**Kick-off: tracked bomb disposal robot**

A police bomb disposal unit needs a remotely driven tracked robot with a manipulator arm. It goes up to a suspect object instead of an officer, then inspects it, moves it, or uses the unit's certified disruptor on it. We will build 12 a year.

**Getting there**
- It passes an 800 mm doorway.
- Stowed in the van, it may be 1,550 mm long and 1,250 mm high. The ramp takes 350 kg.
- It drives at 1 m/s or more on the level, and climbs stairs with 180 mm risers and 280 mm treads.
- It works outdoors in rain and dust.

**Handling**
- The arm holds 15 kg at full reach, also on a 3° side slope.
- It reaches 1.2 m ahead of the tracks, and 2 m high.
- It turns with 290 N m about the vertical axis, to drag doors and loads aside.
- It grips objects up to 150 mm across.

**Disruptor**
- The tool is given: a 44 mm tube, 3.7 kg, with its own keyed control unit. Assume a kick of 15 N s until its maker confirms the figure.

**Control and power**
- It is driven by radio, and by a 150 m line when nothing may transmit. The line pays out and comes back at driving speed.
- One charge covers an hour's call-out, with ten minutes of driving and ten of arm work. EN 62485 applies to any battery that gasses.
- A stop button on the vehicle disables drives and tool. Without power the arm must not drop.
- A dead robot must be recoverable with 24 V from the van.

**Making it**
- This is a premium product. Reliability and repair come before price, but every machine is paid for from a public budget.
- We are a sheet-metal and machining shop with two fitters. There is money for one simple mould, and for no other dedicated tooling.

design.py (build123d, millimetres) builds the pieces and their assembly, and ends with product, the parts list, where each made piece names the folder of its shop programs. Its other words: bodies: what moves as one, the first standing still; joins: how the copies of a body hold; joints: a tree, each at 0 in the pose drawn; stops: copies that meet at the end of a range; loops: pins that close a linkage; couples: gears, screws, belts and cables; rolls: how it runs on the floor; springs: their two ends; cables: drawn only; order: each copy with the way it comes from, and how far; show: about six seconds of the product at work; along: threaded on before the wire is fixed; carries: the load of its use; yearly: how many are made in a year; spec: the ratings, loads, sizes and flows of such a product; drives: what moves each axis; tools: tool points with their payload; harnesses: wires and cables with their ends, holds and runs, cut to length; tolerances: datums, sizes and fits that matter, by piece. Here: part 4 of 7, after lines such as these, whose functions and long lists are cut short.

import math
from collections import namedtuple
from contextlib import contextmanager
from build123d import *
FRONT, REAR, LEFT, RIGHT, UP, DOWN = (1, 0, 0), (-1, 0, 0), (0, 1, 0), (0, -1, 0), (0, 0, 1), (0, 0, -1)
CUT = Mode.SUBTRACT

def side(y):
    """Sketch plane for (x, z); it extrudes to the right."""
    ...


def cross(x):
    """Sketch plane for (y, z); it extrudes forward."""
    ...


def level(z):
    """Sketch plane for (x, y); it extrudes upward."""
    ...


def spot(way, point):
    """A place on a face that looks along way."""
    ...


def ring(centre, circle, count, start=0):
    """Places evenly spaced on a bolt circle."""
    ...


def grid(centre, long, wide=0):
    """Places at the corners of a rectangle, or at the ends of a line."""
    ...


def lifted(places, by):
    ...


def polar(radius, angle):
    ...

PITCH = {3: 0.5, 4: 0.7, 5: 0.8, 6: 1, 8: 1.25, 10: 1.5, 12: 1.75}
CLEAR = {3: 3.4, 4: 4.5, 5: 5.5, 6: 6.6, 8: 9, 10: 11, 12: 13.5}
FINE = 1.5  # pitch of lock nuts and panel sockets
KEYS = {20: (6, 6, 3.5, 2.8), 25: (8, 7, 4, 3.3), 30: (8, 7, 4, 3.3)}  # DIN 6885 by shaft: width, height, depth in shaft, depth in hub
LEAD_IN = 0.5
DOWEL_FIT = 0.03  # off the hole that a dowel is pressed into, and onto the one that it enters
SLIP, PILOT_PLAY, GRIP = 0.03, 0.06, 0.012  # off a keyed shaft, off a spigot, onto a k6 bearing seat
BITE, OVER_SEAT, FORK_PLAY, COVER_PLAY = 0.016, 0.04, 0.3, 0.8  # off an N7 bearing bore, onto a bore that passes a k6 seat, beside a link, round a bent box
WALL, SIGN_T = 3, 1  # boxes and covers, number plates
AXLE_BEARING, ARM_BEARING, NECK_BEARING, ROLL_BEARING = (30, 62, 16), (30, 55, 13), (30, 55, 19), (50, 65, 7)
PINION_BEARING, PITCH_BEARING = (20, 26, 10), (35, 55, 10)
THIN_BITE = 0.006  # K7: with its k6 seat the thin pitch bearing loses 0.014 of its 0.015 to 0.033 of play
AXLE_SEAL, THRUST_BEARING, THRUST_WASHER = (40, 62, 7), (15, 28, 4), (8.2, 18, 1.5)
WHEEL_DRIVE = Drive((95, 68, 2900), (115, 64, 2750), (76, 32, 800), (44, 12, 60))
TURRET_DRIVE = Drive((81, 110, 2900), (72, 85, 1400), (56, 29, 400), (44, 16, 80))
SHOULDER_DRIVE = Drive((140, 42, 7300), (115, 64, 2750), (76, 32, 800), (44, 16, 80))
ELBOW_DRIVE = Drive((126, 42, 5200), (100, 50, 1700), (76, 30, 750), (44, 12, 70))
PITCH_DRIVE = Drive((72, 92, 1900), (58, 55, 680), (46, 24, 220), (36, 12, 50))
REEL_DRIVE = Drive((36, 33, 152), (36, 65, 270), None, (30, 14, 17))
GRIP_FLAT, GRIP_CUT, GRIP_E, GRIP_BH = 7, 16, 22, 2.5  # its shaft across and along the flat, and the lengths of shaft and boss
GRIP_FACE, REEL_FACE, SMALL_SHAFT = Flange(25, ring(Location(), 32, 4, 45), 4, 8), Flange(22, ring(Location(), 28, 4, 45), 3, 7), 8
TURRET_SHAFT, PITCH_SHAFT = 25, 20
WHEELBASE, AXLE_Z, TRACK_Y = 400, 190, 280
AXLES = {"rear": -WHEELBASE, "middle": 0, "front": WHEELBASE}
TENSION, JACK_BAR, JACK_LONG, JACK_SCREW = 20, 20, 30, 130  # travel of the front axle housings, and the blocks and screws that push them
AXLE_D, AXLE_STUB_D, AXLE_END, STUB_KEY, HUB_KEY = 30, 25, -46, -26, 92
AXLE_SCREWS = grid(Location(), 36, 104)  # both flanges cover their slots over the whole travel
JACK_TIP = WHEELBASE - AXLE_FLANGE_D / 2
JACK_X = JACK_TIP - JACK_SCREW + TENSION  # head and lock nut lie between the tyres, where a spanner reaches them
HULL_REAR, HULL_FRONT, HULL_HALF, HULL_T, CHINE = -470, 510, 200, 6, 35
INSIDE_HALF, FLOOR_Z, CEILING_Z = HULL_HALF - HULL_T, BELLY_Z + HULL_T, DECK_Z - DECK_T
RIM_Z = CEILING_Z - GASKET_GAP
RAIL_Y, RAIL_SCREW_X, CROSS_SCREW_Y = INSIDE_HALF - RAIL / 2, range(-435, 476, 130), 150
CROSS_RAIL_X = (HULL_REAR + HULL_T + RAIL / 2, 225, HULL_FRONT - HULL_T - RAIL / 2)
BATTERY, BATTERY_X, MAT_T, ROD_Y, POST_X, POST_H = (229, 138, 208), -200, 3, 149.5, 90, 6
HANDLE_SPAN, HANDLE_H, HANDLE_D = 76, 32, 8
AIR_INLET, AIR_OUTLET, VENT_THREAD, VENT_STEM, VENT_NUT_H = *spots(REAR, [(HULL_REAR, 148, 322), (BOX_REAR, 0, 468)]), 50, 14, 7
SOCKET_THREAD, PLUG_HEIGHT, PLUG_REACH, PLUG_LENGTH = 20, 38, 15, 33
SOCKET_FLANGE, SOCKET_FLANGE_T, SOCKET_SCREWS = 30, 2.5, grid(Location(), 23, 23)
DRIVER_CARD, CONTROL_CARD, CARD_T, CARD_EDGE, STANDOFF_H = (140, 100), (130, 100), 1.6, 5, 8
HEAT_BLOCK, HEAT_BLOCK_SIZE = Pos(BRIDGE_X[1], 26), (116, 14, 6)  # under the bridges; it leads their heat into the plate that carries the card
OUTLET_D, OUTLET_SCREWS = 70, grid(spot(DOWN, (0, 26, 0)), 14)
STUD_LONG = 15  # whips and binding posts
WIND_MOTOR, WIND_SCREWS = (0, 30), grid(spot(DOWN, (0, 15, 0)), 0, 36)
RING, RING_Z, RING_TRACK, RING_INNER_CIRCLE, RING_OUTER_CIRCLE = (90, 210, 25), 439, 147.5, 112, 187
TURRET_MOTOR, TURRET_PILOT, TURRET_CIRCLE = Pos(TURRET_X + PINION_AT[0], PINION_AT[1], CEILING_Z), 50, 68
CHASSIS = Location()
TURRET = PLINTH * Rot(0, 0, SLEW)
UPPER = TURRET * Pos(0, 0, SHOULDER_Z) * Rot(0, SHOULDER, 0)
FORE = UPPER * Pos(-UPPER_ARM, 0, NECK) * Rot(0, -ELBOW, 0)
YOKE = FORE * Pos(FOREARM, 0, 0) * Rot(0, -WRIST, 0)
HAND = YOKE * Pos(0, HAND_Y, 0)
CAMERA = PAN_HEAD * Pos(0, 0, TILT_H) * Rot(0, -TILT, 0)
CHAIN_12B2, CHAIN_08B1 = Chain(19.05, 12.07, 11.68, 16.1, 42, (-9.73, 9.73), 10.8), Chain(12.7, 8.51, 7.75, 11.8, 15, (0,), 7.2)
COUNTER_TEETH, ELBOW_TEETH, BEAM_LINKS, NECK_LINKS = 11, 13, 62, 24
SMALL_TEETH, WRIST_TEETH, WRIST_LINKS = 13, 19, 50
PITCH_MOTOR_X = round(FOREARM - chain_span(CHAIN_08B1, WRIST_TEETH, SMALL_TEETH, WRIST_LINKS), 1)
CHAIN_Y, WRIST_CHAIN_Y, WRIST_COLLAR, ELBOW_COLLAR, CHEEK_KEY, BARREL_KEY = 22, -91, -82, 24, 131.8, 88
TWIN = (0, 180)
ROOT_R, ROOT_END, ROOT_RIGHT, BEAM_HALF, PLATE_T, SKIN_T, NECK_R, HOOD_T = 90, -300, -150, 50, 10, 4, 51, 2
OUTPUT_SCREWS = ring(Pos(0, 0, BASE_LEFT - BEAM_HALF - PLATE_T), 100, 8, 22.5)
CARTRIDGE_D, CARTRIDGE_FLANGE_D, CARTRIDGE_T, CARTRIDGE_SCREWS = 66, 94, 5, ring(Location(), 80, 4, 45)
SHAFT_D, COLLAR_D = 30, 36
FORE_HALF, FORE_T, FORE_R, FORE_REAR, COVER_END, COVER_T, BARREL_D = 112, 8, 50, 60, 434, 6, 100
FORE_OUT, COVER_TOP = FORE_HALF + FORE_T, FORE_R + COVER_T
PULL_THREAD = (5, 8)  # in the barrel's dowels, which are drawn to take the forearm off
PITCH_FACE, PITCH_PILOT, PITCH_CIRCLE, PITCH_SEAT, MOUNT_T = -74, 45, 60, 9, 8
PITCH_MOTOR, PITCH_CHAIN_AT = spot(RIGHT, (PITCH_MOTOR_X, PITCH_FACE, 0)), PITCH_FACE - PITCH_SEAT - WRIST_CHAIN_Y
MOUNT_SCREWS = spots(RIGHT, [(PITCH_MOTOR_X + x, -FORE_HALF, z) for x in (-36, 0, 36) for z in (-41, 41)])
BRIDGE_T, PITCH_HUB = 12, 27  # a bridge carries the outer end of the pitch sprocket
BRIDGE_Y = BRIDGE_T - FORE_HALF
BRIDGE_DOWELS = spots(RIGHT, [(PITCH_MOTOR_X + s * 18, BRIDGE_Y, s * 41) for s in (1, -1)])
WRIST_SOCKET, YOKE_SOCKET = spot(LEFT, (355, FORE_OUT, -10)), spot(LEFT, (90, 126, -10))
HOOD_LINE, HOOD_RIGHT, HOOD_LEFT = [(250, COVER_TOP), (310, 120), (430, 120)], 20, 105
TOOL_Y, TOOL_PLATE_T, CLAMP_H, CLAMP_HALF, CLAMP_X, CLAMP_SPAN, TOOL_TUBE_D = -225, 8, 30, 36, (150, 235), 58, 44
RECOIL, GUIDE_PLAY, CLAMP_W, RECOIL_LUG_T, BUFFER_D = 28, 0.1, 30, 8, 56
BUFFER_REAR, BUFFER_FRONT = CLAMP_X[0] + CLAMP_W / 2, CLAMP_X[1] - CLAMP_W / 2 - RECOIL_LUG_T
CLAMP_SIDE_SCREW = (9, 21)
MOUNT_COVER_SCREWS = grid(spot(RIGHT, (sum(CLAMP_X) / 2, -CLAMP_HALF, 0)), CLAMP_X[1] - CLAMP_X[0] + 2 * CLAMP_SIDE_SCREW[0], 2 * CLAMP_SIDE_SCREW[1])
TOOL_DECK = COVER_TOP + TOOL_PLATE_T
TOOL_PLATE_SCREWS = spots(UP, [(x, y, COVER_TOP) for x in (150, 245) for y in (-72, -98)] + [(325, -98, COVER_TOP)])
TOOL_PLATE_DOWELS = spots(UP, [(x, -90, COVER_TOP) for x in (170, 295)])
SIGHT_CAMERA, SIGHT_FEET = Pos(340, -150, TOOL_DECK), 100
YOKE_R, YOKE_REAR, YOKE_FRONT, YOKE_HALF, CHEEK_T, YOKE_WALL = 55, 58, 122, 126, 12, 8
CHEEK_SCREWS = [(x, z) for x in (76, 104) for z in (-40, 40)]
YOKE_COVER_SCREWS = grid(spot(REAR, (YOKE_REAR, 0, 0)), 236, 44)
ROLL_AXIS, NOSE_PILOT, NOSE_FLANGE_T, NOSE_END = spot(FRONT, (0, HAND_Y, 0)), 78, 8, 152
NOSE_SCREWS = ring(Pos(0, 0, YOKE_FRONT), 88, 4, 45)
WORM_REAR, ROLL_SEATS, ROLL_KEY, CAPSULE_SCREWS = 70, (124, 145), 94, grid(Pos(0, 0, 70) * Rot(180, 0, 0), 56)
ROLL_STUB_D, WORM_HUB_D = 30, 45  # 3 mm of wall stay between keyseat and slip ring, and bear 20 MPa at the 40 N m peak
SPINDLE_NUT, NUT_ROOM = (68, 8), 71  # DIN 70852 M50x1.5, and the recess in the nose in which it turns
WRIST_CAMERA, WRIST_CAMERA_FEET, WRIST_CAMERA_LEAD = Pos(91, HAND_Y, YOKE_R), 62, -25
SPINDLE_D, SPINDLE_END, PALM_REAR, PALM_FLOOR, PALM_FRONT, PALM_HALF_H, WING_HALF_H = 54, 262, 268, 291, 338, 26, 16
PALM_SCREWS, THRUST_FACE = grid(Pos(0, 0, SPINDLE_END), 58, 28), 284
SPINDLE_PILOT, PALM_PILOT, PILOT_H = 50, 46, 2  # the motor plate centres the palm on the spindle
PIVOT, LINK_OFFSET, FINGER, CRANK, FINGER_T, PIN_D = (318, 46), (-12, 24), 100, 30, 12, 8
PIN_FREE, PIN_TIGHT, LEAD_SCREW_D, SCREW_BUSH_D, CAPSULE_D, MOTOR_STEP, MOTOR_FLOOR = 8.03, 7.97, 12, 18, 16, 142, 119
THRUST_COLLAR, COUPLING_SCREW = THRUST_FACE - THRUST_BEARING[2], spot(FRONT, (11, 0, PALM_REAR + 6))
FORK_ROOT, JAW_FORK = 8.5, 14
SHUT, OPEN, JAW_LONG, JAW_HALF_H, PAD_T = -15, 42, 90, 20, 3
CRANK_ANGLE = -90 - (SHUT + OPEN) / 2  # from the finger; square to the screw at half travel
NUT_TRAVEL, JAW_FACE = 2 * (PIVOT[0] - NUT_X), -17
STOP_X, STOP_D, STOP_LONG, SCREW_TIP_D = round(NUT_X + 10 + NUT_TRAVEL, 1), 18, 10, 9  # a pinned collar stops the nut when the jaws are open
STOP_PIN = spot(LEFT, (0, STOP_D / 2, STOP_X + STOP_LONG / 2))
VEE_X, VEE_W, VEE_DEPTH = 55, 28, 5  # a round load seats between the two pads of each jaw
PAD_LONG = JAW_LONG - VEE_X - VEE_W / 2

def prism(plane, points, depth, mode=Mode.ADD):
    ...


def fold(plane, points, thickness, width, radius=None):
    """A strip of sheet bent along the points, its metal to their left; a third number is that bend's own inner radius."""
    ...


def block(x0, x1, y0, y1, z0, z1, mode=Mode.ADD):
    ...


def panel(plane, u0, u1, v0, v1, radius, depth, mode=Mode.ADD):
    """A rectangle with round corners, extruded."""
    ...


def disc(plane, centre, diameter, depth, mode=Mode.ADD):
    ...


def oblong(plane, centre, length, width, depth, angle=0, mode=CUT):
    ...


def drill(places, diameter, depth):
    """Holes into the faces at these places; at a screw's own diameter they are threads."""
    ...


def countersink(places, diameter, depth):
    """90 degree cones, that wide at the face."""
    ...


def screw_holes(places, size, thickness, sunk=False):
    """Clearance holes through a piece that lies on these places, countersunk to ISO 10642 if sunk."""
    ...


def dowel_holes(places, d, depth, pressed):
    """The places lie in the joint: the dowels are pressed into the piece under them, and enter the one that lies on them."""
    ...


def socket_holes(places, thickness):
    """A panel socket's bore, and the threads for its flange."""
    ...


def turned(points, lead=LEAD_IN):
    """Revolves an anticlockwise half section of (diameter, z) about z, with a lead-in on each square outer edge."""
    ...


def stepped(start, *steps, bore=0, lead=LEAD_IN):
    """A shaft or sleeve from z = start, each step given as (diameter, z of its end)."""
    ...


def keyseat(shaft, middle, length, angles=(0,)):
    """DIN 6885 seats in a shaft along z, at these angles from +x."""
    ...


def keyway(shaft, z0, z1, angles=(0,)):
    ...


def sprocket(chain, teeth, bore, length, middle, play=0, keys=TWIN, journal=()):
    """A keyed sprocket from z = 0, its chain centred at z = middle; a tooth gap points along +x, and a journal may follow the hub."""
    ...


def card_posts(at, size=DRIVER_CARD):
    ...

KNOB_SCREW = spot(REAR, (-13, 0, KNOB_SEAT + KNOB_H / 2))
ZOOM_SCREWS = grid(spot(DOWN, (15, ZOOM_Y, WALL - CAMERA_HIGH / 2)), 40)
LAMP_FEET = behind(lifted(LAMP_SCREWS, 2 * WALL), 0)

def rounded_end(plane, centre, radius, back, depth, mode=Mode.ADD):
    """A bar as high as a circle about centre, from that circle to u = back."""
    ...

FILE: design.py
def make_camera_hood():
    with BuildPart() as hood:
        fold(side(HOOD_LEFT - WALL), [(x, z - WALL * bool(k)) for k, (x, z) in enumerate(HOOD_LINE)], WALL, HOOD_LEFT - HOOD_RIGHT - 2 * WALL)
    return hood.part


def make_hood_cheek():
    (rear, bottom), (ridge, top), (front, _) = HOOD_LINE
    with BuildPart() as cheek:
        prism(side(0), [(rear - 5, bottom), (front, bottom), (front, top, 2), (ridge - 1, top, 7)], WALL)
    return cheek.part


def make_grip_camera():
    """Its lens looks over the wrist housing."""
    with BuildPart() as camera:
        panel(cross(-35), -30, 30, 0, 59, 5, 66)
        disc(cross(31), (-12, 44), 28, 8)
        disc(cross(31), (17, 44), 18, 4)  # lamp
        drill(grid(Rot(180, 0, 0), 0, 30), 4, 8)
    return camera.part


def make_tool_terminal():
    with BuildPart() as post:
        stepped(-STUD_LONG, (8, 0), (20, 6), (12, 12), (22, 34), lead=1)
    return post.part

def make_pitch_mount():
    x, face = PITCH_MOTOR_X, PITCH_FACE
    with BuildPart() as mount:
        panel(side(face), x - 45, x + 45, -46, 46, 3, face - BRIDGE_Y)
        rounded_end(side(face - MOUNT_T), (x, 0), 36, x + 45, FORE_HALF, CUT)
        disc(side(face), (x, 0), PITCH_PILOT, MOUNT_T, CUT)
        screw_holes(ring(PITCH_MOTOR, PITCH_CIRCLE, 4, 45), 5, MOUNT_T, sunk=True)
        drill(lifted(MOUNT_SCREWS, -BRIDGE_T), 5, 18)
        dowel_holes(BRIDGE_DOWELS, 4, 10, pressed=True)
    return mount.part


def make_pitch_bridge():
    x, seat = PITCH_MOTOR_X, PITCH_BEARING[1] - THIN_BITE
    mouth = spot(LEFT, (x, BRIDGE_Y, 0))
    with BuildPart() as bridge:
        panel(side(BRIDGE_Y), x - 45, x + 45, -46, 46, 3, BRIDGE_T)
        drill([mouth], seat, PITCH_BEARING[2])
        countersink([mouth], seat + 2 * LEAD_IN, LEAD_IN)
        drill([mouth], PITCH_BEARING[1] - 5, BRIDGE_T)
        drill(MOUNT_SCREWS, CLEAR[5], BRIDGE_T)
        dowel_holes(BRIDGE_DOWELS, 4, BRIDGE_T, pressed=False)
    return bridge.part


def make_pitch_gearhead():
    with BuildPart() as head:
        stepped(-PITCH_DRIVE.gear[1], (PITCH_DRIVE.gear[0], 0), (PITCH_PILOT - PILOT_PLAY, 5))
        drill([Pos(0, 0, 5)], 25.1, 30.1)
        drill(ring(Location(), PITCH_CIRCLE, 4, 45), 5, 10)
    return head.part


def make_pitch_output():
    with BuildPart() as shaft:
        stepped(-25, (25, PITCH_SEAT), (PITCH_SHAFT - SLIP, PITCH_SEAT + PITCH_HUB))
        keyseat(PITCH_SHAFT, PITCH_SEAT + PITCH_HUB / 2, 25, TWIN)
    return shaft.part


def make_pitch_sprocket():
    with BuildPart() as wheel:
        sprocket(CHAIN_08B1, SMALL_TEETH, PITCH_SHAFT, PITCH_HUB - PITCH_BEARING[2], PITCH_CHAIN_AT, journal=[(PITCH_BEARING[0] + GRIP, PITCH_HUB)])
    return wheel.part


def make_wrist_sprocket():
    with BuildPart() as wheel:
        sprocket(CHAIN_08B1, WRIST_TEETH, SHAFT_D, 26, WRIST_COLLAR - WRIST_CHAIN_Y, OVER_SEAT, keys=[0])
    return wheel.part


def make_wrist_shaft():
    seat, end = FORE_OUT - PLATE_T + ARM_BEARING[2], YOKE_HALF + CHEEK_T
    with BuildPart() as shaft:
        stepped(-end, (SHAFT_D - SLIP, -seat), (SHAFT_D + GRIP, WRIST_COLLAR), (COLLAR_D, FORE_OUT - PLATE_T), (SHAFT_D + GRIP, seat), (SHAFT_D - SLIP, end))
        keyseat(SHAFT_D, WRIST_COLLAR - 13.5, 25)
        for s in (1, -1):
            keyseat(SHAFT_D, s * (CHEEK_KEY + 2), 24.4)  # open to the end, so that the key bears over the whole cheek
        drill([Pos(0, 0, end), spot(DOWN, (0, 0, -end))], 10, 22)
    return shaft.part


def make_tool_plate():
    with BuildPart() as plate:
        prism(level(COVER_TOP), [(130, -60, 6), (130, TOOL_Y - 38, 6), (255, TOOL_Y - 38, 6), (290, -195, 20), (405, -195, 6), (405, -105, 6), (262, -60, 6)], TOOL_PLATE_T)
        screw_holes(TOOL_PLATE_SCREWS, 6, TOOL_PLATE_T)
        dowel_holes(TOOL_PLATE_DOWELS, 8, TOOL_PLATE_T, pressed=False)
        drill([p for x in CLAMP_X for p in grid(Pos(x, TOOL_Y, TOOL_DECK), 0, CLAMP_SPAN)], 6, TOOL_PLATE_T)
        drill(grid(SIGHT_CAMERA, SIGHT_FEET), CLEAR[6], TOOL_PLATE_T)
    return plate.part


def make_tool_clamp():
    """One half of a split guide; the tool's axis is x."""
    with BuildPart() as half:
        panel(cross(-CLAMP_W / 2), -CLAMP_HALF, CLAMP_HALF, 0, CLAMP_H, 2, CLAMP_W)
        disc(cross(-CLAMP_W / 2), (0, 0), TOOL_TUBE_D, CLAMP_W, CUT)
        screw_holes(grid(Location(), 0, CLAMP_SPAN), 6, CLAMP_H)
        drill([spot((0, s, 0), (-CLAMP_SIDE_SCREW[0], s * CLAMP_HALF, CLAMP_SIDE_SCREW[1])) for s in (1, -1)], 4, 10)
    return half.part


def make_mount_cover():
    """Ties the two clamps together, and keeps fingers off the buffer."""
    with BuildPart() as cover:
        panel(side(-CLAMP_HALF), CLAMP_X[0] - CLAMP_W / 2 - 2, CLAMP_X[1] + CLAMP_W / 2 + 2, 1 - CLAMP_H, CLAMP_H - 1, 4, HOOD_T)
        screw_holes(MOUNT_COVER_SCREWS, 4, HOOD_T)
    return cover.part


def make_recoil_buffer():
    with BuildPart() as buffer:
        stepped(0, (BUFFER_D, BUFFER_FRONT - BUFFER_REAR), bore=TOOL_TUBE_D, lead=1)
    return buffer.part


def make_disruptor():
    """A certified bought tool, as a solid outside only. The foot of its lug runs on the tool plate, and keeps it upright."""
    with BuildPart() as tool:
        disc(cross(80), (0, 0), TOOL_TUBE_D - GUIDE_PLAY, 215)
        disc(cross(75), (0, 0), TOOL_TUBE_D + 6, CLAMP_X[0] - 92)
        disc(cross(BUFFER_FRONT), (0, 0), BUFFER_D, RECOIL_LUG_T)
        block(BUFFER_FRONT, BUFFER_FRONT + RECOIL_LUG_T, -BUFFER_D / 2, BUFFER_D / 2, GUIDE_PLAY - CLAMP_H, 0)
        disc(cross(CLAMP_X[1] + CLAMP_W / 2 + RECOIL), (0, 0), TOOL_TUBE_D + 6, 7)
        prism(side(19), [(285, -22), (530, -22), (530, 44, 4), (320, 44, 25), (285, 18)], 38)
        panel(cross(530), -23, 23, -24, 18, 14, 170)
        panel(side(-19), 370, 435, 8, 24, 6, 3)
        block(325, 400, -10, 10, 44, 48)
    return tool.part


def make_disruptor_tubes():
    with BuildPart() as tubes:
        disc(cross(530), (0, 30), 22, 340)
        disc(cross(700), (0, -1), 25, 162)
        block(838, 852, -6, 6, 0, 50)
    return tubes.part


def make_laser_sight():
    with BuildPart() as sight:
        panel(cross(290), -17, 17, 48, 74, 6, 130)
        disc(cross(225), (0, 61), 24, 65)
        disc(level(74), (305, 0), 18, 8)
        disc(side(-17), (305, 61), 18, 8)
    return sight.part


def make_safety_cap():
    with BuildPart() as cap:
        disc(side(-19), (475, 24), 24, 14)
    return cap.part


def make_sight_camera():
    with BuildPart() as camera:
        panel(cross(-62), -38, 38, 0, 76, 5, 124)
        disc(cross(62), (0, 42), 48, 22)
        drill(grid(Rot(180, 0, 0), SIGHT_FEET), 6, 10)
    return camera.part


# Wrist and gripper: the pitch axis is y; turned pieces lie along z, which is the roll axis

def make_wrist_housing():
    with BuildPart() as housing:
        block(YOKE_REAR, YOKE_FRONT, -YOKE_HALF, YOKE_HALF, -YOKE_R, YOKE_R)
        panel(cross(YOKE_REAR), 16 - YOKE_HALF, YOKE_HALF - 16, 6 - YOKE_R, YOKE_R - 6, 10, YOKE_FRONT - YOKE_WALL - YOKE_REAR, CUT)
        drill([ROLL_AXIS * Pos(0, 0, YOKE_FRONT)], NOSE_PILOT, YOKE_WALL)
        countersink([ROLL_AXIS * Pos(0, 0, YOKE_FRONT)], NOSE_PILOT + 2 * LEAD_IN, LEAD_IN)
        drill([ROLL_AXIS * p for p in NOSE_SCREWS], CLEAR[5], YOKE_WALL)
        drill([spot((0, s, 0), (x, s * YOKE_HALF, z)) for s in (1, -1) for x, z in CHEEK_SCREWS], 6, 12)
        drill(YOKE_COVER_SCREWS, 4, 10)
        socket_holes([YOKE_SOCKET], 16)
        drill(grid(WRIST_CAMERA, 0, WRIST_CAMERA_FEET), 4, 6)
        drill([WRIST_CAMERA * Pos(WRIST_CAMERA_LEAD, 0)], CLEAR[10], 6)
    return housing.part


def make_wrist_camera():
    """It pitches with the hand, and keeps the jaws in view."""
    with BuildPart() as camera:
        panel(level(0), -31, 31, -38, 38, 6, 3)
        panel(cross(-31), -22, 22, 2, 46, 5, 62)
        disc(cross(31), (0, 28), 30, 10)
        screw_holes(grid(Location(), 0, WRIST_CAMERA_FEET), 4, 3)
    return camera.part


def make_wrist_cover():
    with BuildPart() as cover:
        panel(cross(YOKE_REAR - HOOD_T), 1 - YOKE_HALF, YOKE_HALF - 1, -YOKE_R, YOKE_R, 3, HOOD_T)
        screw_holes(YOKE_COVER_SCREWS, 4, HOOD_T)
    return cover.part


def wrist_cheek():
    rounded_end(level(YOKE_HALF), (0, 0), YOKE_R, YOKE_FRONT, CHEEK_T)
    Hole(SHAFT_D / 2)
    keyway(SHAFT_D, YOKE_HALF, YOKE_HALF + CHEEK_T)
    screw_holes([Pos(x, y, YOKE_HALF) for x, y in CHEEK_SCREWS], 6, CHEEK_T, sunk=True)


def make_right_wrist_cheek():
    with BuildPart() as cheek:
        wrist_cheek()
    return cheek.part


def make_left_wrist_cheek():
    with BuildPart() as cheek:
        wrist_cheek()
        disc(level(YOKE_HALF), (YOKE_SOCKET.position.X, -YOKE_SOCKET.position.Z), 42, CHEEK_T, CUT)
    return cheek.part


def make_roll_gearbox():
    face = YOKE_FRONT - YOKE_WALL
    with BuildPart() as box:
        panel(level(WORM_REAR), -40, 40, -40, 47, 8, face - WORM_REAR)
        Hole((WORM_HUB_D + 0.1) / 2)
        drill(lifted(NOSE_SCREWS, -YOKE_WALL), 5, 12)
        drill(CAPSULE_SCREWS, 3, 8)
    return box.part


def make_roll_motor():
    with BuildPart() as motor:
        disc(cross(40), (28, 92), 38, 90)
        disc(cross(130), (28, 92), 30, 10)  # encoder
    return motor.part


def make_roll_worm_wheel():
    with BuildPart() as sleeve:
        stepped(WORM_REAR + 1, (WORM_HUB_D, YOKE_FRONT - YOKE_WALL), bore=ROLL_STUB_D)
        keyway(ROLL_STUB_D, WORM_REAR, YOKE_FRONT)
    return sleeve.part


def make_capsule_stator():
    with BuildPart() as stator:
        stepped(WORM_REAR - 10, (20, WORM_REAR - 3), (64, WORM_REAR), (10, WORM_REAR + 22))
        screw_holes(CAPSULE_SCREWS, 3, 3)
    return stator.part


def make_capsule_rotor():
    with BuildPart() as rotor:
        stepped(WORM_REAR + 3, (CAPSULE_D - PILOT_PLAY, WORM_REAR + 26))
        drill([spot(DOWN, (0, 0, WORM_REAR + 3))], 10.1, 19.1)
    return rotor.part


def make_roll_nose():
    seat, shoulder = ROLL_BEARING[1] - BITE, ROLL_SEATS[0] + ROLL_BEARING[2]
    with BuildPart() as nose:
        turned([(NUT_ROOM, YOKE_FRONT - 3), (NOSE_PILOT - PILOT_PLAY, YOKE_FRONT - 3), (NOSE_PILOT - PILOT_PLAY, YOKE_FRONT), (100, YOKE_FRONT), (100, YOKE_FRONT + NOSE_FLANGE_T), (76, YOKE_FRONT + NOSE_FLANGE_T),
                (76, NOSE_END), (seat, NOSE_END), (seat, ROLL_SEATS[1]), (seat - 4, ROLL_SEATS[1]), (seat - 4, shoulder), (seat, shoulder), (seat, ROLL_SEATS[0] + 0.5), (NUT_ROOM, ROLL_SEATS[0] + 0.5)])
        screw_holes(NOSE_SCREWS, 5, NOSE_FLANGE_T)
    return nose.part


def make_roll_spindle():
    stub, seat, start, recess = ROLL_STUB_D - SLIP, ROLL_BEARING[0] + GRIP, YOKE_FRONT - YOKE_WALL + 1, SPINDLE_END - PILOT_H - 0.5
    with BuildPart() as spindle:
        turned([(0, WORM_REAR + 3), (stub, WORM_REAR + 3), (stub, start), (seat, start), (seat, NOSE_END), (SPINDLE_D, NOSE_END), (SPINDLE_D, SPINDLE_END - 8), (74, SPINDLE_END - 8),
                (74, SPINDLE_END), (SPINDLE_PILOT, SPINDLE_END), (SPINDLE_PILOT, recess), (43, recess), (43, MOTOR_STEP), (40, MOTOR_STEP), (40, MOTOR_FLOOR), (0, MOTOR_FLOOR)])
        drill([Pos(0, 0, MOTOR_FLOOR)], CAPSULE_D, MOTOR_FLOOR - WORM_REAR)
        keyseat(ROLL_STUB_D, ROLL_KEY, 25)
        drill(PALM_SCREWS, 5, 8)
    return spindle.part


def make_roll_spacer():
    """The lock nut clamps both inner rings through it, so that the balls take none of its force."""
    with BuildPart() as spacer:
        stepped(ROLL_SEATS[0] + ROLL_BEARING[2], (SPINDLE_D, ROLL_SEATS[1]), bore=ROLL_BEARING[0] + 0.1, lead=0.3)
    return spacer.part


def make_grip_motor_plate():
    rear, front, boss, floor = SPINDLE_END - PILOT_H, PALM_REAR + PILOT_H, GRIP_FACE.pilot + 0.1, SPINDLE_END + GRIP_BH + 0.5
    with BuildPart() as plate:
        turned([(43, rear), (SPINDLE_PILOT - PILOT_PLAY, rear), (SPINDLE_PILOT - PILOT_PLAY, SPINDLE_END), (74, SPINDLE_END), (74, PALM_REAR), (PALM_PILOT - PILOT_PLAY, PALM_REAR),
                (PALM_PILOT - PILOT_PLAY, front), (40, front), (40, PALM_REAR), (10, PALM_REAR), (10, floor), (boss, floor), (boss, SPINDLE_END), (43, SPINDLE_END)], 0.3)
        screw_holes(lifted(GRIP_FACE.screws, SPINDLE_END), GRIP_FACE.thread, PALM_REAR - SPINDLE_END)
        screw_holes(PALM_SCREWS, 5, PALM_REAR - SPINDLE_END)
    return plate.part


def make_lead_screw():
    """Gripping pulls its collar onto the needle bearing; opening pushes its rear end onto the washer on the motor plate."""
    rear = PALM_REAR + THRUST_WASHER[2] + 0.1
    with BuildPart() as screw:
        stepped(rear, (22, THRUST_COLLAR - 2.5), (THRUST_BEARING[1], THRUST_COLLAR), (THRUST_BEARING[0] - PILOT_PLAY, PALM_FLOOR - 2), (9.5, PALM_FLOOR + 2), (LEAD_SCREW_D, STOP_X),
                (SCREW_TIP_D - SLIP, STOP_X + STOP_LONG + 2))
        drill([spot(DOWN, (0, 0, rear))], PIN_FREE, 16)
        drill([COUPLING_SCREW], 5, 9)
        drill([STOP_PIN], 4 + DOWEL_FIT, STOP_D)
    return screw.part


def make_stop_collar():
    with BuildPart() as collar:
        stepped(STOP_X, (STOP_D, STOP_X + STOP_LONG), bore=SCREW_TIP_D, lead=0.3)
        dowel_holes([STOP_PIN], 4, STOP_D, pressed=True)
    return collar.part


def make_screw_bush():
    with BuildPart() as bush:
        stepped(THRUST_FACE, (SCREW_BUSH_D + 0.05, PALM_FLOOR), bore=THRUST_BEARING[0], lead=0.3)
    return bush.part


def make_grip_nut():
    with BuildPart() as nut:
        block(-10, 10, -24, 24, -13, 13)
        for s in (1, -1):
            block(-10, 10, s * FORK_ROOT, s * 25, -FINGER_T / 2 - FORK_PLAY, FINGER_T / 2 + FORK_PLAY, CUT)
            oblong(level(-13), (0, s * 25), 27, PIN_D + 0.1, 26, 90)
        drill([spot(FRONT, (10, 0, 0))], LEAD_SCREW_D, 20)
    return nut.part


def make_palm():
    axis, wing = spot(FRONT, (0, 0, 0)), PIVOT[1] + LINK_OFFSET[1] + 10
    quarter = [(wing, WING_HALF_H, 2), (40, WING_HALF_H, 8), (36, PALM_HALF_H, 2)]
    half = quarter + [(-y, z, r) for y, z, r in quarter[::-1]]
    with BuildPart() as palm:
        prism(cross(PALM_REAR), half + [(-y, -z, r) for y, z, r in half], PALM_FRONT - PALM_REAR)
        block(PALM_FLOOR, PALM_FRONT, -wing, wing, -FINGER_T / 2 - FORK_PLAY, FINGER_T / 2 + FORK_PLAY, CUT)
        panel(cross(PALM_FLOOR), -34.5, 34.5, -19.5, 19.5, 6.2, PALM_FRONT - PALM_FLOOR, CUT)
        disc(cross(PALM_REAR), (0, 0), PALM_PILOT, THRUST_FACE - PALM_REAR, CUT)
        disc(cross(PALM_REAR), (0, 0), SCREW_BUSH_D, PALM_FLOOR - PALM_REAR, CUT)
        screw_holes([axis * p for p in PALM_SCREWS], 5, PALM_FLOOR - SPINDLE_END)
        drill([Pos(x, s * y, PALM_HALF_H) for s in (1, -1) for x, y in (PIVOT, (PIVOT[0] + LINK_OFFSET[0], PIVOT[1] + LINK_OFFSET[1]))], PIN_TIGHT, 2 * PALM_HALF_H)
    return palm.part


def link_bar(length, angle, width):
    oblong(level(-FINGER_T / 2), polar(length / 2, angle), length + width, width, FINGER_T, angle, Mode.ADD)


def make_finger():
    with BuildPart() as finger:
        link_bar(FINGER, 0, 18)
        link_bar(CRANK, CRANK_ANGLE, 14)
        drill([Pos(x, 0, FINGER_T / 2) for x in (0, FINGER)], PIN_FREE, FINGER_T)
        drill([Pos(*polar(CRANK, CRANK_ANGLE), FINGER_T / 2)], PIN_TIGHT, FINGER_T)
    return finger.part


def make_outer_link():
    with BuildPart() as link:
        link_bar(FINGER, 0, 16)
        drill([Pos(x, 0, FINGER_T / 2) for x in (0, FINGER)], PIN_FREE, FINGER_T)
    return link.part


def make_jaw():
    """The finger's pin is at the origin, and the pads lie toward -y."""
    x, y = LINK_OFFSET
    vee = [(VEE_X - VEE_W / 2, JAW_FACE), (VEE_X, JAW_FACE + VEE_DEPTH, 8), (VEE_X + VEE_W / 2, JAW_FACE)]
    with BuildPart() as jaw:
        prism(level(-JAW_HALF_H), [(-10, JAW_FACE, 3), *vee, (JAW_LONG, JAW_FACE), (JAW_LONG, JAW_FACE + 8, 3), (30, 6, 30), (x + 10, y + 9, 8), (x - 10, y + 9, 8), (x - 10, y - 10, 8)], 2 * JAW_HALF_H)
        block(x - 10, JAW_FORK, JAW_FACE, y + 9, -FINGER_T / 2 - FORK_PLAY, FINGER_T / 2 + FORK_PLAY, CUT)
        panel(side(y), 34, 72, -8, 8, 5.5, y - JAW_FACE, CUT)
        drill([Pos(0, 0, JAW_HALF_H), Pos(x, y, JAW_HALF_H)], PIN_TIGHT, 2 * JAW_HALF_H)
    return jaw.part


def make_jaw_pad():
    with BuildPart() as pad:
        panel(side(JAW_FACE), -PAD_LONG / 2, PAD_LONG / 2, -JAW_HALF_H, JAW_HALF_H, 3, PAD_T)
    return pad.part


# Parts list

PIECES = {}
OLIVE, BLACK, BRIGHT, OXIDE = "#45463a paint", "#1c1c1c paint", "stainless steel", "blackened steel"
SHEET, BAR, SHAFT_STEEL = "aluminium 5052-H32", "aluminium 6061-T6", "alloy steel 42CrMo4"  # the steel is bought quenched and tempered


def xyz(place):
    return [round(v, 4) for v in place.position]


def heading(place, way=UP):
    return [round(v, 6) for v in (place * Pos(way)).position - place.position]


def made(material, finish, *names, **more):
    for name in names:
        PIECES[name] = {"folder": name.lower().replace(" ", "_"), "material": material, "finish": finish, **more}


def bought(name, what, grams, finish=BLACK, material="steel", **more):
    PIECES[name] = {"bought": what, "grams": grams, "finish": finish, "material": material, **more}


def tapped(places, d, depth):
    return [{"male": False, "d": d, "pitch": PITCH.get(d, FINE), "from": xyz(p), "to": xyz(p * Pos(0, 0, -depth))} for p in places]


def threaded(d, top, length):
    return [{**thread, "male": True} for thread in tapped([Pos(0, 0, top)], d, length)]


def gear_motor(name, what, drive, threads, output_grams, output_threads=(), head="gearhead", finish=BLACK):
    bought(f"{name} {head}", what, drive.gear[2], finish, threads=threads)
    bought(f"{name} output", what, output_grams, "steel", threads=list(output_threads))
    for section in ("motor", "brake", "encoder"):
        if getattr(drive, section):
            bought(f"{name} {section}", what, getattr(drive, section)[2])


made(SHEET, OLIVE, "Belly", "Hull side", "Tow eye", "Battery tray", "Deck", "Battery hatch", "Left coaming", "Right coaming", "Connector wall", "Deck lid", "Control tray", "Control cover",
     "Rear hood", "Rear wall", "Hood front", "Rear floor", "Tower foot", "Tower cheek", "Tower web", "Tower front", "Tower bridge", "Belt guard", "Belt cover",
     "Boom lug", "Left shelf", "Right shelf", "Pod lid", "Side box hood", "Mast pad", "Side box end", "Side box floor", "Side box back", "Side box frame", "Side box lid",
     "Camera case", "Camera shade", "Camera back", "Camera front", "Camera lid", "Left beam plate", "Right beam plate", "Root skin", "Root plate", "Root step", "Root bulkhead",
     "Root cover", "Beam top", "Beam belly", "Neck hood", "Left forearm plate", "Right forearm plate", "Forearm skin", "Forearm cover", "Camera hood", "Hood cheek", "Wrist cover")
made(BAR, OLIVE, "Side rail", "Cross rail", "Cover rail", "Knuckle bar", "Axle housing", "Boom knuckle", "Boom tube", "Neck cartridge", "Radio pod", "Plinth", "Ring plate",
     "Turntable", "Ring skirt", "Arm base", "Left stanchion", "Right stanchion", "Cable duct", "Bearing cartridge", "Elbow hub", "Wrist housing", "Left wrist cheek", "Right wrist cheek")
made(BAR, OLIVE, "Rod anchor", threads=tapped([Pos(0, 0, 30)], 8, 30))
made(SHEET, BLACK, "Mount cover")
made(BAR, BLACK, "Tool plate", "Tool clamp", "Roll nose", "Grip motor plate", "Palm")
made(BAR, "aluminium", "Battery bar", "Pulley", "Pitch mount", "Jaw")
made(SHEET, "#e0a020 paint", "Rear number plate", "Side number plate", "Tower marker")
made(SHAFT_STEEL, OXIDE, "Axle", "Slew gear", "Slew pinion", "Trunnion", "Countershaft", "Elbow shaft", "Wrist shaft")
made("steel C45", OXIDE, "Wheel hub", "Bearing spacer")
made(SHAFT_STEEL, OXIDE, "Drive sprocket", "Counter sprocket", "Elbow sprocket")
made("steel C45", OXIDE, "Pitch sprocket", "Wrist sprocket", "Chain shoe", "Roll spindle")
made("steel C45", OXIDE, "Lead screw", threads=threaded(LEAD_SCREW_D, STOP_X, STOP_X - PALM_FLOOR - 2))
made("stainless steel 304", BRIGHT, "Hub cap", "Reel shaft", "Finger", "Outer link")
made("phosphor bronze", "bronze", "Grip nut", threads=tapped([spot(FRONT, (10, 0, 0))], LEAD_SCREW_D, 20))
made("phosphor bronze", "bronze", "Screw bush")
made("rubber NR", "black rubber", "Track", "Jaw pad", "Battery mat")
made("foam", "black rubber", "Deck gasket", "Lid gasket", "Battery pad")
made("FR4", "green plastic", "Driver card", "Controller card")
made("foam", "black rubber", "Cover seal")
made(SHEET, OLIVE, "Chain cover", "Plug guard", "Guard roof")
made(SHEET, "aluminium", "Heat block", "Type plate")
made(SHEET, "#c2a875 paint", "Data plate")
made(BAR, "aluminium", "Fibre bell", "Boom collar", "Pitch bridge")
made(BAR, OLIVE, "Jack block", threads=tapped([Location()], 8, JACK_LONG))
made("steel C45", OXIDE, "Stop collar", "Neck shoe")
made(SHEET, "aluminium", "Slot cover")
made("steel C45", OXIDE, "Roll spacer")

gear_motor("Wheel", "planetary gear motor 24 V 350 W 45:1, 40 N m, hollow shaft, with brake and RS-485 multi-turn absolute encoder", WHEEL_DRIVE, tapped(AXLE_SCREWS, 8, 14), 260)
gear_motor("Turret", "planetary gear motor 24 V 150 W 308:1, 103 N m, with brake and RS-485 multi-turn absolute encoder", TURRET_DRIVE, tapped(ring(Location(), TURRET_CIRCLE, 4, 10), 6, 12), 380)
gear_motor("Shoulder", "cycloidal gear motor 24 V 350 W 1197:1, 780 N m, with brake and RS-485 multi-turn absolute encoder", SHOULDER_DRIVE, [], 2200, tapped(OUTPUT_SCREWS, 10, 20), "reducer", OLIVE)
gear_motor("Elbow", "cycloidal gear motor 24 V 200 W 987:1, 400 N m, with brake and RS-485 multi-turn absolute encoder", ELBOW_DRIVE, [], 1250, head="reducer")
gear_motor("Pitch", "planetary gear motor 24 V 60 W 700:1, 84 N m, with brake and RS-485 multi-turn absolute encoder", PITCH_DRIVE, tapped(ring(Location(), PITCH_CIRCLE, 4, 45), 5, 10), 190)
gear_motor("Reel", "planetary gear motor 36 mm, 24 V 40 W, 330 rpm, 0.9 N m, IP65, with potted lead and RS-485 multi-turn absolute encoder", REEL_DRIVE, tapped(*REEL_FACE[1:]), 11)
GRIP_DRIVE = "planetary gear motor 42 mm, 24 V, 110 rpm, 2.7 N m, with RS-485 multi-turn absolute encoder"
bought("Grip gearhead", GRIP_DRIVE, 350, "steel", threads=tapped(*GRIP_FACE[1:]))
bought("Grip motor", GRIP_DRIVE, 352, "zinc steel")
bought("Grip output", GRIP_DRIVE, 12, "steel")
ROLL_DRIVE = "worm gear motor 24 V 40 W, self-locking, 7 rpm, 20 N m, hollow shaft, with RS-485 multi-turn absolute encoder"
bought("Roll gearbox", ROLL_DRIVE, 620, threads=tapped(lifted(NOSE_SCREWS, -YOKE_WALL), 5, 12) + tapped(CAPSULE_SCREWS, 3, 8))
bought("Roll motor", ROLL_DRIVE, 430)
bought("Roll worm wheel", ROLL_DRIVE, 230, "bronze")
PAN_TILT = "pan and tilt unit 12 V 12 W, worm gear motors 6 N m, CAN, switched lamp output, separate motor supply, IP66"
bought("Pan base", PAN_TILT, 520, OLIVE, "aluminium")
bought("Pan column", PAN_TILT, 1300, OLIVE, "aluminium")
bought("Tilt flange", PAN_TILT, 110, OLIVE, "aluminium", threads=tapped(ring(Location(), 50, 4, 45), 4, 7.5))

for kind, what, inner, outer in (("Axle", "ball bearing 6206-2RS C3, 30 x 62 x 16", 70, 130), ("Arm", "ball bearing 6006-2RS C3, 30 x 55 x 13", 42, 74), ("Roll", "ball bearing 61810-2RS C3, 50 x 65 x 7", 21, 31),
                                 ("Neck", "double-row angular contact ball bearing 3006-2RS, 30 x 55 x 19, static 15.6 kN", 60, 100), ("Pitch", "ball bearing 61907-2RS C3, 35 x 55 x 10, static 7.8 kN", 30, 50)):
    bought(f"{kind} bearing inner ring", what, inner, "steel")
    bought(f"{kind} bearing outer ring", what, outer, "steel")
SLEWING_RING = "bolted crossed roller bearing 90 x 210 x 25, static 76.8 kN"
bought("Slewing outer ring", SLEWING_RING, 3041, "steel")
bought("Slewing inner ring", SLEWING_RING, 1859, "steel", threads=tapped(ring(Pos(0, 0, RING[2]), RING_INNER_CIRCLE, 12), 8, RING[2]))
bought("Axle seal", "rotary shaft seal 40 x 62 x 7, type AS, nbr", 27, "black rubber", "rubber NBR")
bought("Axle lock nut", "lock nut KM 6, M30x1.5, 45 x 7", 43, "zinc steel", threads=tapped([Location()], AXLE_D, 7))
bought("Spindle lock nut", "slotted round nut DIN 70852 M50x1.5, 68 x 8", 95, "zinc steel", threads=tapped([Location()], ROLL_BEARING[0], SPINDLE_NUT[1]))
for name, grams in (("Thrust bearing cage", 7), ("Thrust bearing race", 3)):
    bought(name, "needle roller thrust bearing AXK 1528 with two AS washers, 15 x 28 x 4", grams, "steel")
bought("Cheek key", "parallel key DIN 6885 B 8 x 7 x 12", 5, "steel")
bought("Dowel 8x20", "hardened dowel pin ISO 8735 8 x 20, with M5 extraction thread and air flat", 7, "steel", threads=tapped([Pos(0, 0, 20)], *PULL_THREAD))
bought("Shim ring", "shim ring DIN 988 30 x 42 x 2", 11, "steel")  # picked to suit the width of the weldment
bought("Small washer", "hardened washer ISO 7092 10.5 x 18 x 1.6", 2, "zinc steel")
bought("Thick washer M5", "thick washer DIN 7349 5.3 x 15 x 2", 2, OXIDE)
bought("Thick washer M10", "thick washer DIN 7349 10.5 x 25 x 4", 13, OXIDE)
bought("Gasket stop", "spacer washer 6.4 x 12 x 2, stainless", 1, BRIGHT)
bought("Pinion bearing", "drawn cup needle roller bearing HK 2010, 20 x 26 x 10, static 8.2 kN", 12, "steel")
bought("Thrust washer", "plain thrust washer 8 x 18 x 1.5, PTFE-faced bronze", 2, "bronze", "phosphor bronze")
bought("Rotor bush", "rubber sleeve 4 x 9 x 12", 1, "black rubber", "rubber")
bought("Track cord", "endless rubberised aramid cord ply, 120 x 2 x 2720", 780, "#c8b45a plastic", "PA6")
bought("Reel bush", "flanged plain bush 12 x 14 x 7, polymer", 1, "#d8cfa0 plastic", "acetal (POM)")
bought("Beam chain", f"roller chain 12B-2 with straight plates, {BEAM_LINKS} links, riveted endless", 3000, OXIDE)
bought("Neck chain", f"roller chain 12B-2 with straight plates, {NECK_LINKS} links, riveted endless", 1160, OXIDE)
bought("Wrist chain", f"roller chain 08B-1, {WRIST_LINKS} links", 440, OXIDE)
bought("Reel belt", "endless round belt 5 x 410, polyurethane", 10, "green plastic", "TPU")  # stretched 4%; it slips before the fibre breaks
WHEEL = "wheel 350 x 96, tubeless bar-tread tyre on a steel rim, 4 x 100"
bought("Rim", WHEEL, 1650, "#30312b paint")
bought("Tyre", WHEEL, 2300, "black rubber", "rubber")

bought("Battery", "sealed lead-acid battery 12 V 55 Ah, 229 x 138 x 208, M6 studs, folding handles", 17000, "dark grey plastic", "ABS",
       threads=[{**stud, "male": True} for stud in tapped(grid(Pos(0, 0, BATTERY[2] + POST_H + 10), 2 * POST_X), 6, 10)])
bought("Post fuse", "battery terminal fuse 200 A 58 V, breaking 10 kA, on its insulated holder, M8 stud", 75, "#b02018 plastic", "PA6")
bought("Battery socket", "two-pole battery connector SB175, 175 A, on its mounting block", 190, "#b02018 plastic", "PC")
bought("Charger", "sealed battery charger 24 V 8 A, fused, double insulated, IP67, with sealed inlet and flange gasket", 1700, BLACK, "aluminium")
bought("Main fuse", "slow bolt-down fuse 150 A 32 V in its holder, M8 studs", 130, "black plastic", "PA6")
bought("Branch fuse", "blade fuse 10 A 32 V in a holder with M6 studs", 40, "black plastic", "PA6")
bought("Isolator", "battery isolator switch 48 V 275 A, M8 studs, IP67", 210, "#b02018 plastic", "PA6")
bought("Contactor", "sealed DC contactor 300 A, M8 studs, coil 12 V 4 W", 430, "black plastic", "PA6")
bought("Fuse block", "fuse block 250 A with a negative bus, M8 studs, blade fuses 32 V: 4 x 40 A, 35 A and 25 A", 320, "black plastic", "PA6")
bought("Keypad", "sealed keypad with display 12 V 1 W, CAN", 180, "#b9bcb8 plastic", "PC")
FLASHER = "LED beacon 12 V 3 W, blue, M22 stem"
bought("Beacon", FLASHER, 190, "black plastic", "PC", threads=threaded(22, 0, 14))
bought("Beacon lens", FLASHER, 40, "#1c3f9c plastic", "PC")
bought("Stop button", "emergency stop button 22 mm, latching, 1 NC contact 24 V 3 A", 60, "#c0281e plastic", "PA6", threads=threaded(22, 0, 13))
bought("Panel nut", "panel nut M22x1.5", 3, "black plastic", "PA6", threads=tapped([Pos(0, 0, 5)], 22, 5))
bought("Tool control unit", "certified keyed tool control unit 12 V 5 W, CAN", 650, BLACK, "aluminium")
bought("Data radio", "data radio modem 12 V 4 W", 190, BLACK, "aluminium")
bought("Video radio", "video transmitter 12 V 8 W, M8 socket, IP67", 190, BLACK, "aluminium")
bought("Long whip", "whip antenna 50 ohm, 265 mm, spring foot, M10 stud", 70, threads=threaded(10, 0, STUD_LONG))
bought("Short whip", "whip antenna 50 ohm, 175 mm, spring foot, M10 stud", 55, threads=threaded(10, 0, STUD_LONG))
SPOOL = "spool with 200 m of 2 mm bend-insensitive fibre cable (G.657.B3, least radius 10 mm), media converter 12 V 3 W and slip ring"
bought("Spool outlet", SPOOL, 70, BLACK, "aluminium", threads=tapped(OUTLET_SCREWS, 4, 8))
bought("Fibre spool", SPOOL, 1500, "#d8501c plastic", "ABS", threads=tapped([spot(REAR, (-14, 0, 128))], 5, 8))
WIND = "sealed lead screw slide, stroke 92 mm, 30 N, 20 mm/s, with guide eye, gear motor 24 V 5 W, potted lead and RS-485 absolute encoder"
bought("Level wind", WIND, 290, BLACK, "aluminium", threads=tapped(WIND_SCREWS, 4, 8))
bought("Fibre guide", WIND, 30, "aluminium", "aluminium")
bought("Fibre plug", "ST fibre plug with dust cap and rubber boot", 6, "black rubber", "rubber")
bought("Driving camera", "wide-angle camera 12 V 2 W, IP67, with flange gasket", 140, BLACK, "aluminium")
bought("Grip camera", "camera with lamp 12 V 4 W, CAN, IP67", 260, BLACK, "aluminium", threads=tapped(grid(Rot(180, 0, 0), 0, 30), 4, 8))
bought("Wrist camera", "wide-angle camera 12 V 2 W, IP67, with foot gasket", 190, OLIVE, "aluminium")
bought("Sight camera", "zoom camera 12 V 4 W in a housing, CAN, IP67", 720, BLACK, "aluminium", threads=tapped(grid(Rot(180, 0, 0), SIGHT_FEET), 6, 10))
bought("Zoom camera", "zoom camera block 12 V 4 W, with CAN interface", 280, BLACK, "aluminium", threads=tapped(ZOOM_SCREWS, 4, 8))

bought("Spot lamp", "LED spot lamp 12 V 5 W, IP67", 90, BLACK, "aluminium", threads=tapped(LAMP_FEET, 4, 8))
bought("Camera window", "toughened glass disc 58 x 3", 20, "clear", "glass")
SLIP_RING, CAPSULE = "flanged slip ring 56 mm, 2 x 40 A, 2 x 25 A and 14 x 3 A", "capsule slip ring 16 mm, 6 x 5 A"
bought("Slip ring stator", SLIP_RING, 340, BLACK, "aluminium")
bought("Slip ring rotor", SLIP_RING, 130, BLACK, "aluminium")
bought("Capsule stator", CAPSULE, 14, "black plastic", "ABS")
bought("Capsule rotor", CAPSULE, 6, "black plastic", "ABS")
# Sockets and plugs take inserts of 6 to 19 poles, and are listed by their shells
# Each socket is wired on the bench; its tail is then fed through the wall, and its flange screwed on from outside
bought("Panel socket", "M23 panel socket, square flange with gasket, IP67", 55, OXIDE, "brass", threads=threaded(SOCKET_THREAD, 14, 10))
for name in ("Straight plug", "Angle plug"):
    bought(name, f"M23 {name.lower()} with conduit adapter, IP67", 85, OXIDE, "brass", threads=tapped([Pos(0, 0, 14.5)], SOCKET_THREAD, 10.5))
bought("Disruptor", "certified disruptor with sight", 2700)
bought("Disruptor tubes", "certified disruptor with sight", 700, "steel")
bought("Laser sight", "certified disruptor with sight", 320, BLACK, "aluminium")
bought("Safety cap", "certified disruptor with sight", 10, "#e03020 plastic", "PA6")
bought("Recoil buffer", "slit buffer spring of cellular polyurethane, 44 x 56, 50 long free and 47 fitted, 3 kN at 25 mm", 30, "black rubber", "foam", flexible=True)
bought("Tool terminal", "insulated binding post, M8 stud", 18, "#b02018 plastic", "PA6", threads=threaded(8, 0, STUD_LONG))
bought("Latch", "sprung rotary draw latch 79 x 38, stainless", 62, BRIGHT)  # latches, isolator and stop button are each drawn as one piece
bought("Cover catch", "flat catch plate for a draw latch", 18, BRIGHT)
bought("Bow handle", "bow handle 76 x 32, 8 mm rod, M4", 45, OLIVE, threads=tapped(grid(Rot(180, 0, 0), HANDLE_SPAN), 4, 10))
bought("Lifting eye", "eye bolt M6 x 13", 30, "zinc steel", threads=threaded(6, 0, 13))
bought("Reel knob", "fluted hand knob 32 x 14, bore 12, M5", 25, "aluminium", "aluminium", threads=tapped(lifted([KNOB_SCREW], 3), 5, 10))
bought("Blanking plug", "rubber blanking plug for a 16 mm hole, 3 mm panel", 3, "black rubber", "rubber", flexible=True)
bought("Lid keeper", "angled catch plate for a draw latch", 17, BRIGHT)
bought("Grommet", "rubber grommet for a 30 mm hole, 30 x 24, 6 mm panel", 5, "black rubber", "rubber", flexible=True)
bought("Deck grommet", "oblong rubber grommet 124 x 34, 10 mm panel", 10, "black rubber", "rubber", flexible=True)
bought("Lid grommet", "split sealing grommet for a 50 mm hole, 4 mm panel", 19, "black rubber", "rubber", flexible=True)  # its lip, which closes on the cables, is drawn as a bore
bought("Lock grommet", "rubber grommet for a 25 mm hole, 25 x 19, 3 mm panel", 3, "black rubber", "rubber", flexible=True)
bought("Duct cap", "ribbed rubber end plug for tube 60 x 50 x 4", 18, "black rubber", "rubber", flexible=True)
bought("Breather", "hooded vent M50x1.5 with insect screen, 9 cm2 free, IP44", 35, "black plastic", "PA6", threads=threaded(VENT_THREAD, 0, VENT_STEM))
bought("Breather nut", "gland lock nut M50x1.5", 12, "black plastic", "PA6", threads=tapped([Pos(0, 0, VENT_NUT_H)], VENT_THREAD, VENT_NUT_H))
bought("Recovery socket", "M12 panel socket, 8 poles, 30 V 2 A, M20x1.5 stem, with screw cap, IP67", 30, OXIDE, "brass", threads=threaded(SOCKET_THREAD, 0, 9))
bought("Tie mount", "self-adhesive cable tie mount 19 x 19", 1, "black plastic", "PA6")
bought("Card standoff", "brass board spacer M3 x 8, with a 4 mm stud", 2, "brass", "brass", threads=threaded(3, 0, 4) + tapped([Pos(0, 0, STANDOFF_H)], 3, 6))
bought("Gap pad", "self-adhesive insulating thermal pad 116 x 14, 5 W/m K, 2.5 squeezed to 2", 10, "grey plastic", "silicone")
bought("Cover post", "steel spacer M5 x 80, with a 6 mm stud", 34, "zinc steel", threads=threaded(5, 0, 6) + tapped([Pos(0, 0, 80)], 5, 10))
PIECES.update({"Battery rod": {"bought": "ROD M8x230"}, **{f"Nut M{d}": {"bought": f"ISO4032 M{d}"} for d in (6, 8, 10)}, "Clinch nut": {"bought": "CLINCH M6"},
               **{f"Washer M{d}": {"bought": f"ISO7089 M{d}"} for d in (8, 10)},
               "Crank pin": {"bought": "ISO2338 8x24"}, "Palm pin": {"bought": "ISO2338 8x32"}, "Jaw pin": {"bought": "ISO2338 8x40"}})
SCREWS = {"Cap screw": "ISO4762", "Button screw": "ISO7380", "Sunk screw": "ISO10642", "Set screw": "ISO4026", "Hex bolt": "ISO4017"}
CAP, DOME, SUNK, SET, HEX = SCREWS


# Fitting: each call places copies on their body and adds a step to the order of assembly
# Screws and nuts are set with medium thread locker, which also seals the threads that pass through hull and lids
# Flanges and covers without a cut gasket are bedded on non-setting sealant; gears, chains and the grip screw are greased
# Welds are TIG fillets, and their beads are left off

PLACES, BODIES, JOINS, ORDER = {}, {}, [], []
BENCHES = [ORDER]
HERE = Location()


def copy_of(piece, body, place):
    PLACES.setdefault(piece, []).append(place)
    BODIES.setdefault(body, []).append(last(piece))
    return last(piece)


def last(piece):
    """The newest copy of a piece; a copy's name stands for itself."""
    return f"{piece}-{len(PLACES[piece])}" if piece in PLACES else piece


class Link(namedtuple("Link", "body frame")):
    """A body, and the frame in which places and ways on it are given."""

    def at(self, place, body=None):
        return Link(body or self.body, self.frame * place)

    def step(self, copies, way, travel):
        """way is a direction, a list of moves from the place outward, or a word for what is closed in place."""
        if isinstance(way, str):
            how = {"in_place": way}
        elif isinstance(way, list):
            how = {"path": [heading(self.frame, move) for move in way]}
        else:
            how = {"from": heading(self.frame, way), "travel": travel}
        BENCHES[-1].append({"put": copies, **(how if BENCHES[-1] else {})})

    def put(self, piece, place=HERE, way=UP, travel=300, **joins):
        """A join names the piece whose newest copy this one is joined to."""
        others = {kind: last(other) for kind, other in joins.items()}
        copy = copy_of(piece, self.body, self.frame * place)
        JOINS.extend([copy, other, kind] for kind, other in others.items())
        self.step([copy], way, travel)

    def fit(self, piece, places, travel=60, **joins):
        """Copies that come in along their own axes."""
        by_way = {}
        for place in places:
            by_way.setdefault(tuple(heading(place)), []).append(copy_of(piece, self.body, self.frame * place))
            JOINS.extend([last(piece), last(other), kind] for kind, other in joins.items())
        for way, copies in by_way.items():
            self.step(copies, way, travel)

    def unit(self, parts, way=UP, travel=300):
        """The parts of one bought unit, as {piece: link}."""
        self.step([copy_of(piece, *link) for piece, link in parts.items()], way, travel)

    def motor(self, name, output, way=DOWN, travel=300):
        parts = [piece for piece in PIECES if PIECES[piece].get("bought") == PIECES[f"{name} output"]["bought"]]
        self.unit({piece: output if piece.endswith("output") else self for piece in parts}, way, travel)

    def bearing(self, kind, z, shaft, way, housing):
        self.unit({f"{kind} bearing outer ring": self.at(Pos(0, 0, z)), f"{kind} bearing inner ring": self.at(Pos(0, 0, z), shaft)}, way, 100)
        JOINS.append([last(f"{kind} bearing outer ring"), last(housing), "press"])
        return last(f"{kind} bearing inner ring")

    def screws(self, kind, d, length, places, through=0, travel=None):
        name = f"{kind} M{d}x{length}"
        PIECES[name] = {"bought": f"{SCREWS[kind]} M{d}x{length}", "finish": "zinc steel" if kind in (HEX, DOME) else OXIDE}
        self.fit(name, lifted(places, through), travel or length + 10)

    def key(self, shaft, middle, length, angles=(0,)):
        width, height, depth, _ = KEYS[shaft]
        name = f"Key {width}x{height}x{length}"
        bought(name, f"parallel key DIN 6885 A {width} x {height} x {length}", round(width * height * length * 0.0075), "steel")
        for angle in angles:
            self.at(Rot(0, 0, angle)).put(name, Pos(shaft / 2 - depth, 0, middle), FRONT, 12)

    def dowels(self, d, length, places, host, depth=None):
        name = f"Dowel {d}x{length}"
        PIECES[name] = {"bought": f"ISO2338 {d}x{length}"}
        self.fit(name, lifted(places, -(depth or length / 2)), length + 10, press=host)

    def sockets(self, places):
        self.fit("Panel socket", places)
        self.screws(DOME, 3, 6, [place * p for place in places for p in SOCKET_SCREWS], SOCKET_FLANGE_T)

    def card(self, piece, place, host, size=DRIVER_CARD):
        self.fit("Card standoff", card_posts(place, size), 20)
        if size == DRIVER_CARD:
            self.fit("Heat block", [place * HEAT_BLOCK], glue=host)
            self.fit("Gap pad", lifted([place * HEAT_BLOCK], HEAT_BLOCK_SIZE[2]), glue="Heat block")
        self.fit(piece, lifted([place], STANDOFF_H), 250)
        self.screws(CAP, 3, 6, card_posts(place, size), STANDOFF_H + CARD_T)

    @contextmanager
    def group(self, name, way=UP, travel=300):
        """What is put meanwhile is built aside, and then brought in as one."""
        BENCHES.append([])
        yield
        steps = BENCHES.pop()
        BENCHES[-1].append({"group": name, "steps": steps})
        self.step([f"@{name}"], way, travel)


def pressed(rings, shaft):
    JOINS.extend([race, last(shaft), "press"] for race in rings)


def cartridge(link, seat, shaft, kind="Arm"):
    """A bearing in its flanged cartridge, screwed into a side plate."""
    seat = link.at(seat)
    piece, bearing = ("Neck cartridge", NECK_BEARING) if kind == "Neck" else ("Bearing cartridge", ARM_BEARING)
    with seat.group(f"{piece.lower()} {len(PLACES.get(piece, [])) + 1}", travel=120):
        seat.put(piece)
        race = seat.bearing(kind, ARM_BEARING[2] - PLATE_T - bearing[2], shaft, DOWN, piece)
    seat.screws(SUNK, 5, 12, CARTRIDGE_SCREWS, CARTRIDGE_T)
    return race


def shaft_at(way, centre, y=0, phase=0):
    """A place on a cross shaft, its key turned up from forward by phase."""
    return spot(way, (centre[0], y, centre[1])) * Rot(0, 0, -way[1] * phase)


chassis, turret, upper, fore = Link("chassis", CHASSIS), Link("turret", TURRET), Link("upper arm", UPPER), Link("forearm", FORE)
yoke, hand, head = Link("wrist", YOKE), Link("hand", HAND), Link("mast camera", CAMERA)
SIDES = {"left": LEFT, "right": RIGHT}
STATIONS = {f"{s} {axle} wheel": spot(way, (x, way[1] * HULL_HALF, AXLE_Z)) for s, way in SIDES.items() for axle, x in AXLES.items()}
JACKS = {way: spot(REAR, (JACK_X, way[1] * (HULL_HALF + JACK_BAR / 2), AXLE_Z)) for way in SIDES.values()}

# Hull
chassis.put("Belly")
chassis.put("Battery tray", Pos(BATTERY_X, 0, FLOOR_Z), weld="Belly")
chassis.fit("Rod anchor", grid(Pos(BATTERY_X, 0, FLOOR_Z + WALL), 0, 2 * ROD_Y), 300, weld="Battery tray")
for way, y in ((LEFT, INSIDE_HALF), (RIGHT, -HULL_HALF)):
    chassis.put("Hull side", Pos(0, y), way, weld="Belly")
    chassis.put("Side rail", Pos(0, way[1] * RAIL_Y, RIM_Z), weld="Hull side")
    chassis.put("Jack block", JACKS[way], way, weld="Hull side")
chassis.fit("Cross rail", [Pos(x, 0, RIM_Z) for x in CROSS_RAIL_X], weld="Side rail")
JOINS.extend([f"Cross rail-{k}", "Side rail-1", "weld"] for k in (1, 2, 3))
chassis.put("Tow eye", Pos(HULL_REAR, 0, AXLE_Z - 5), REAR, weld="Belly")

# Wheel drives
chassis.fit("Nut M8", JACKS.values())
chassis.screws(HEX, 8, JACK_SCREW, [spot(REAR, (JACK_TIP, p.position.Y, AXLE_Z)) for p in JACKS.values()], JACK_SCREW)
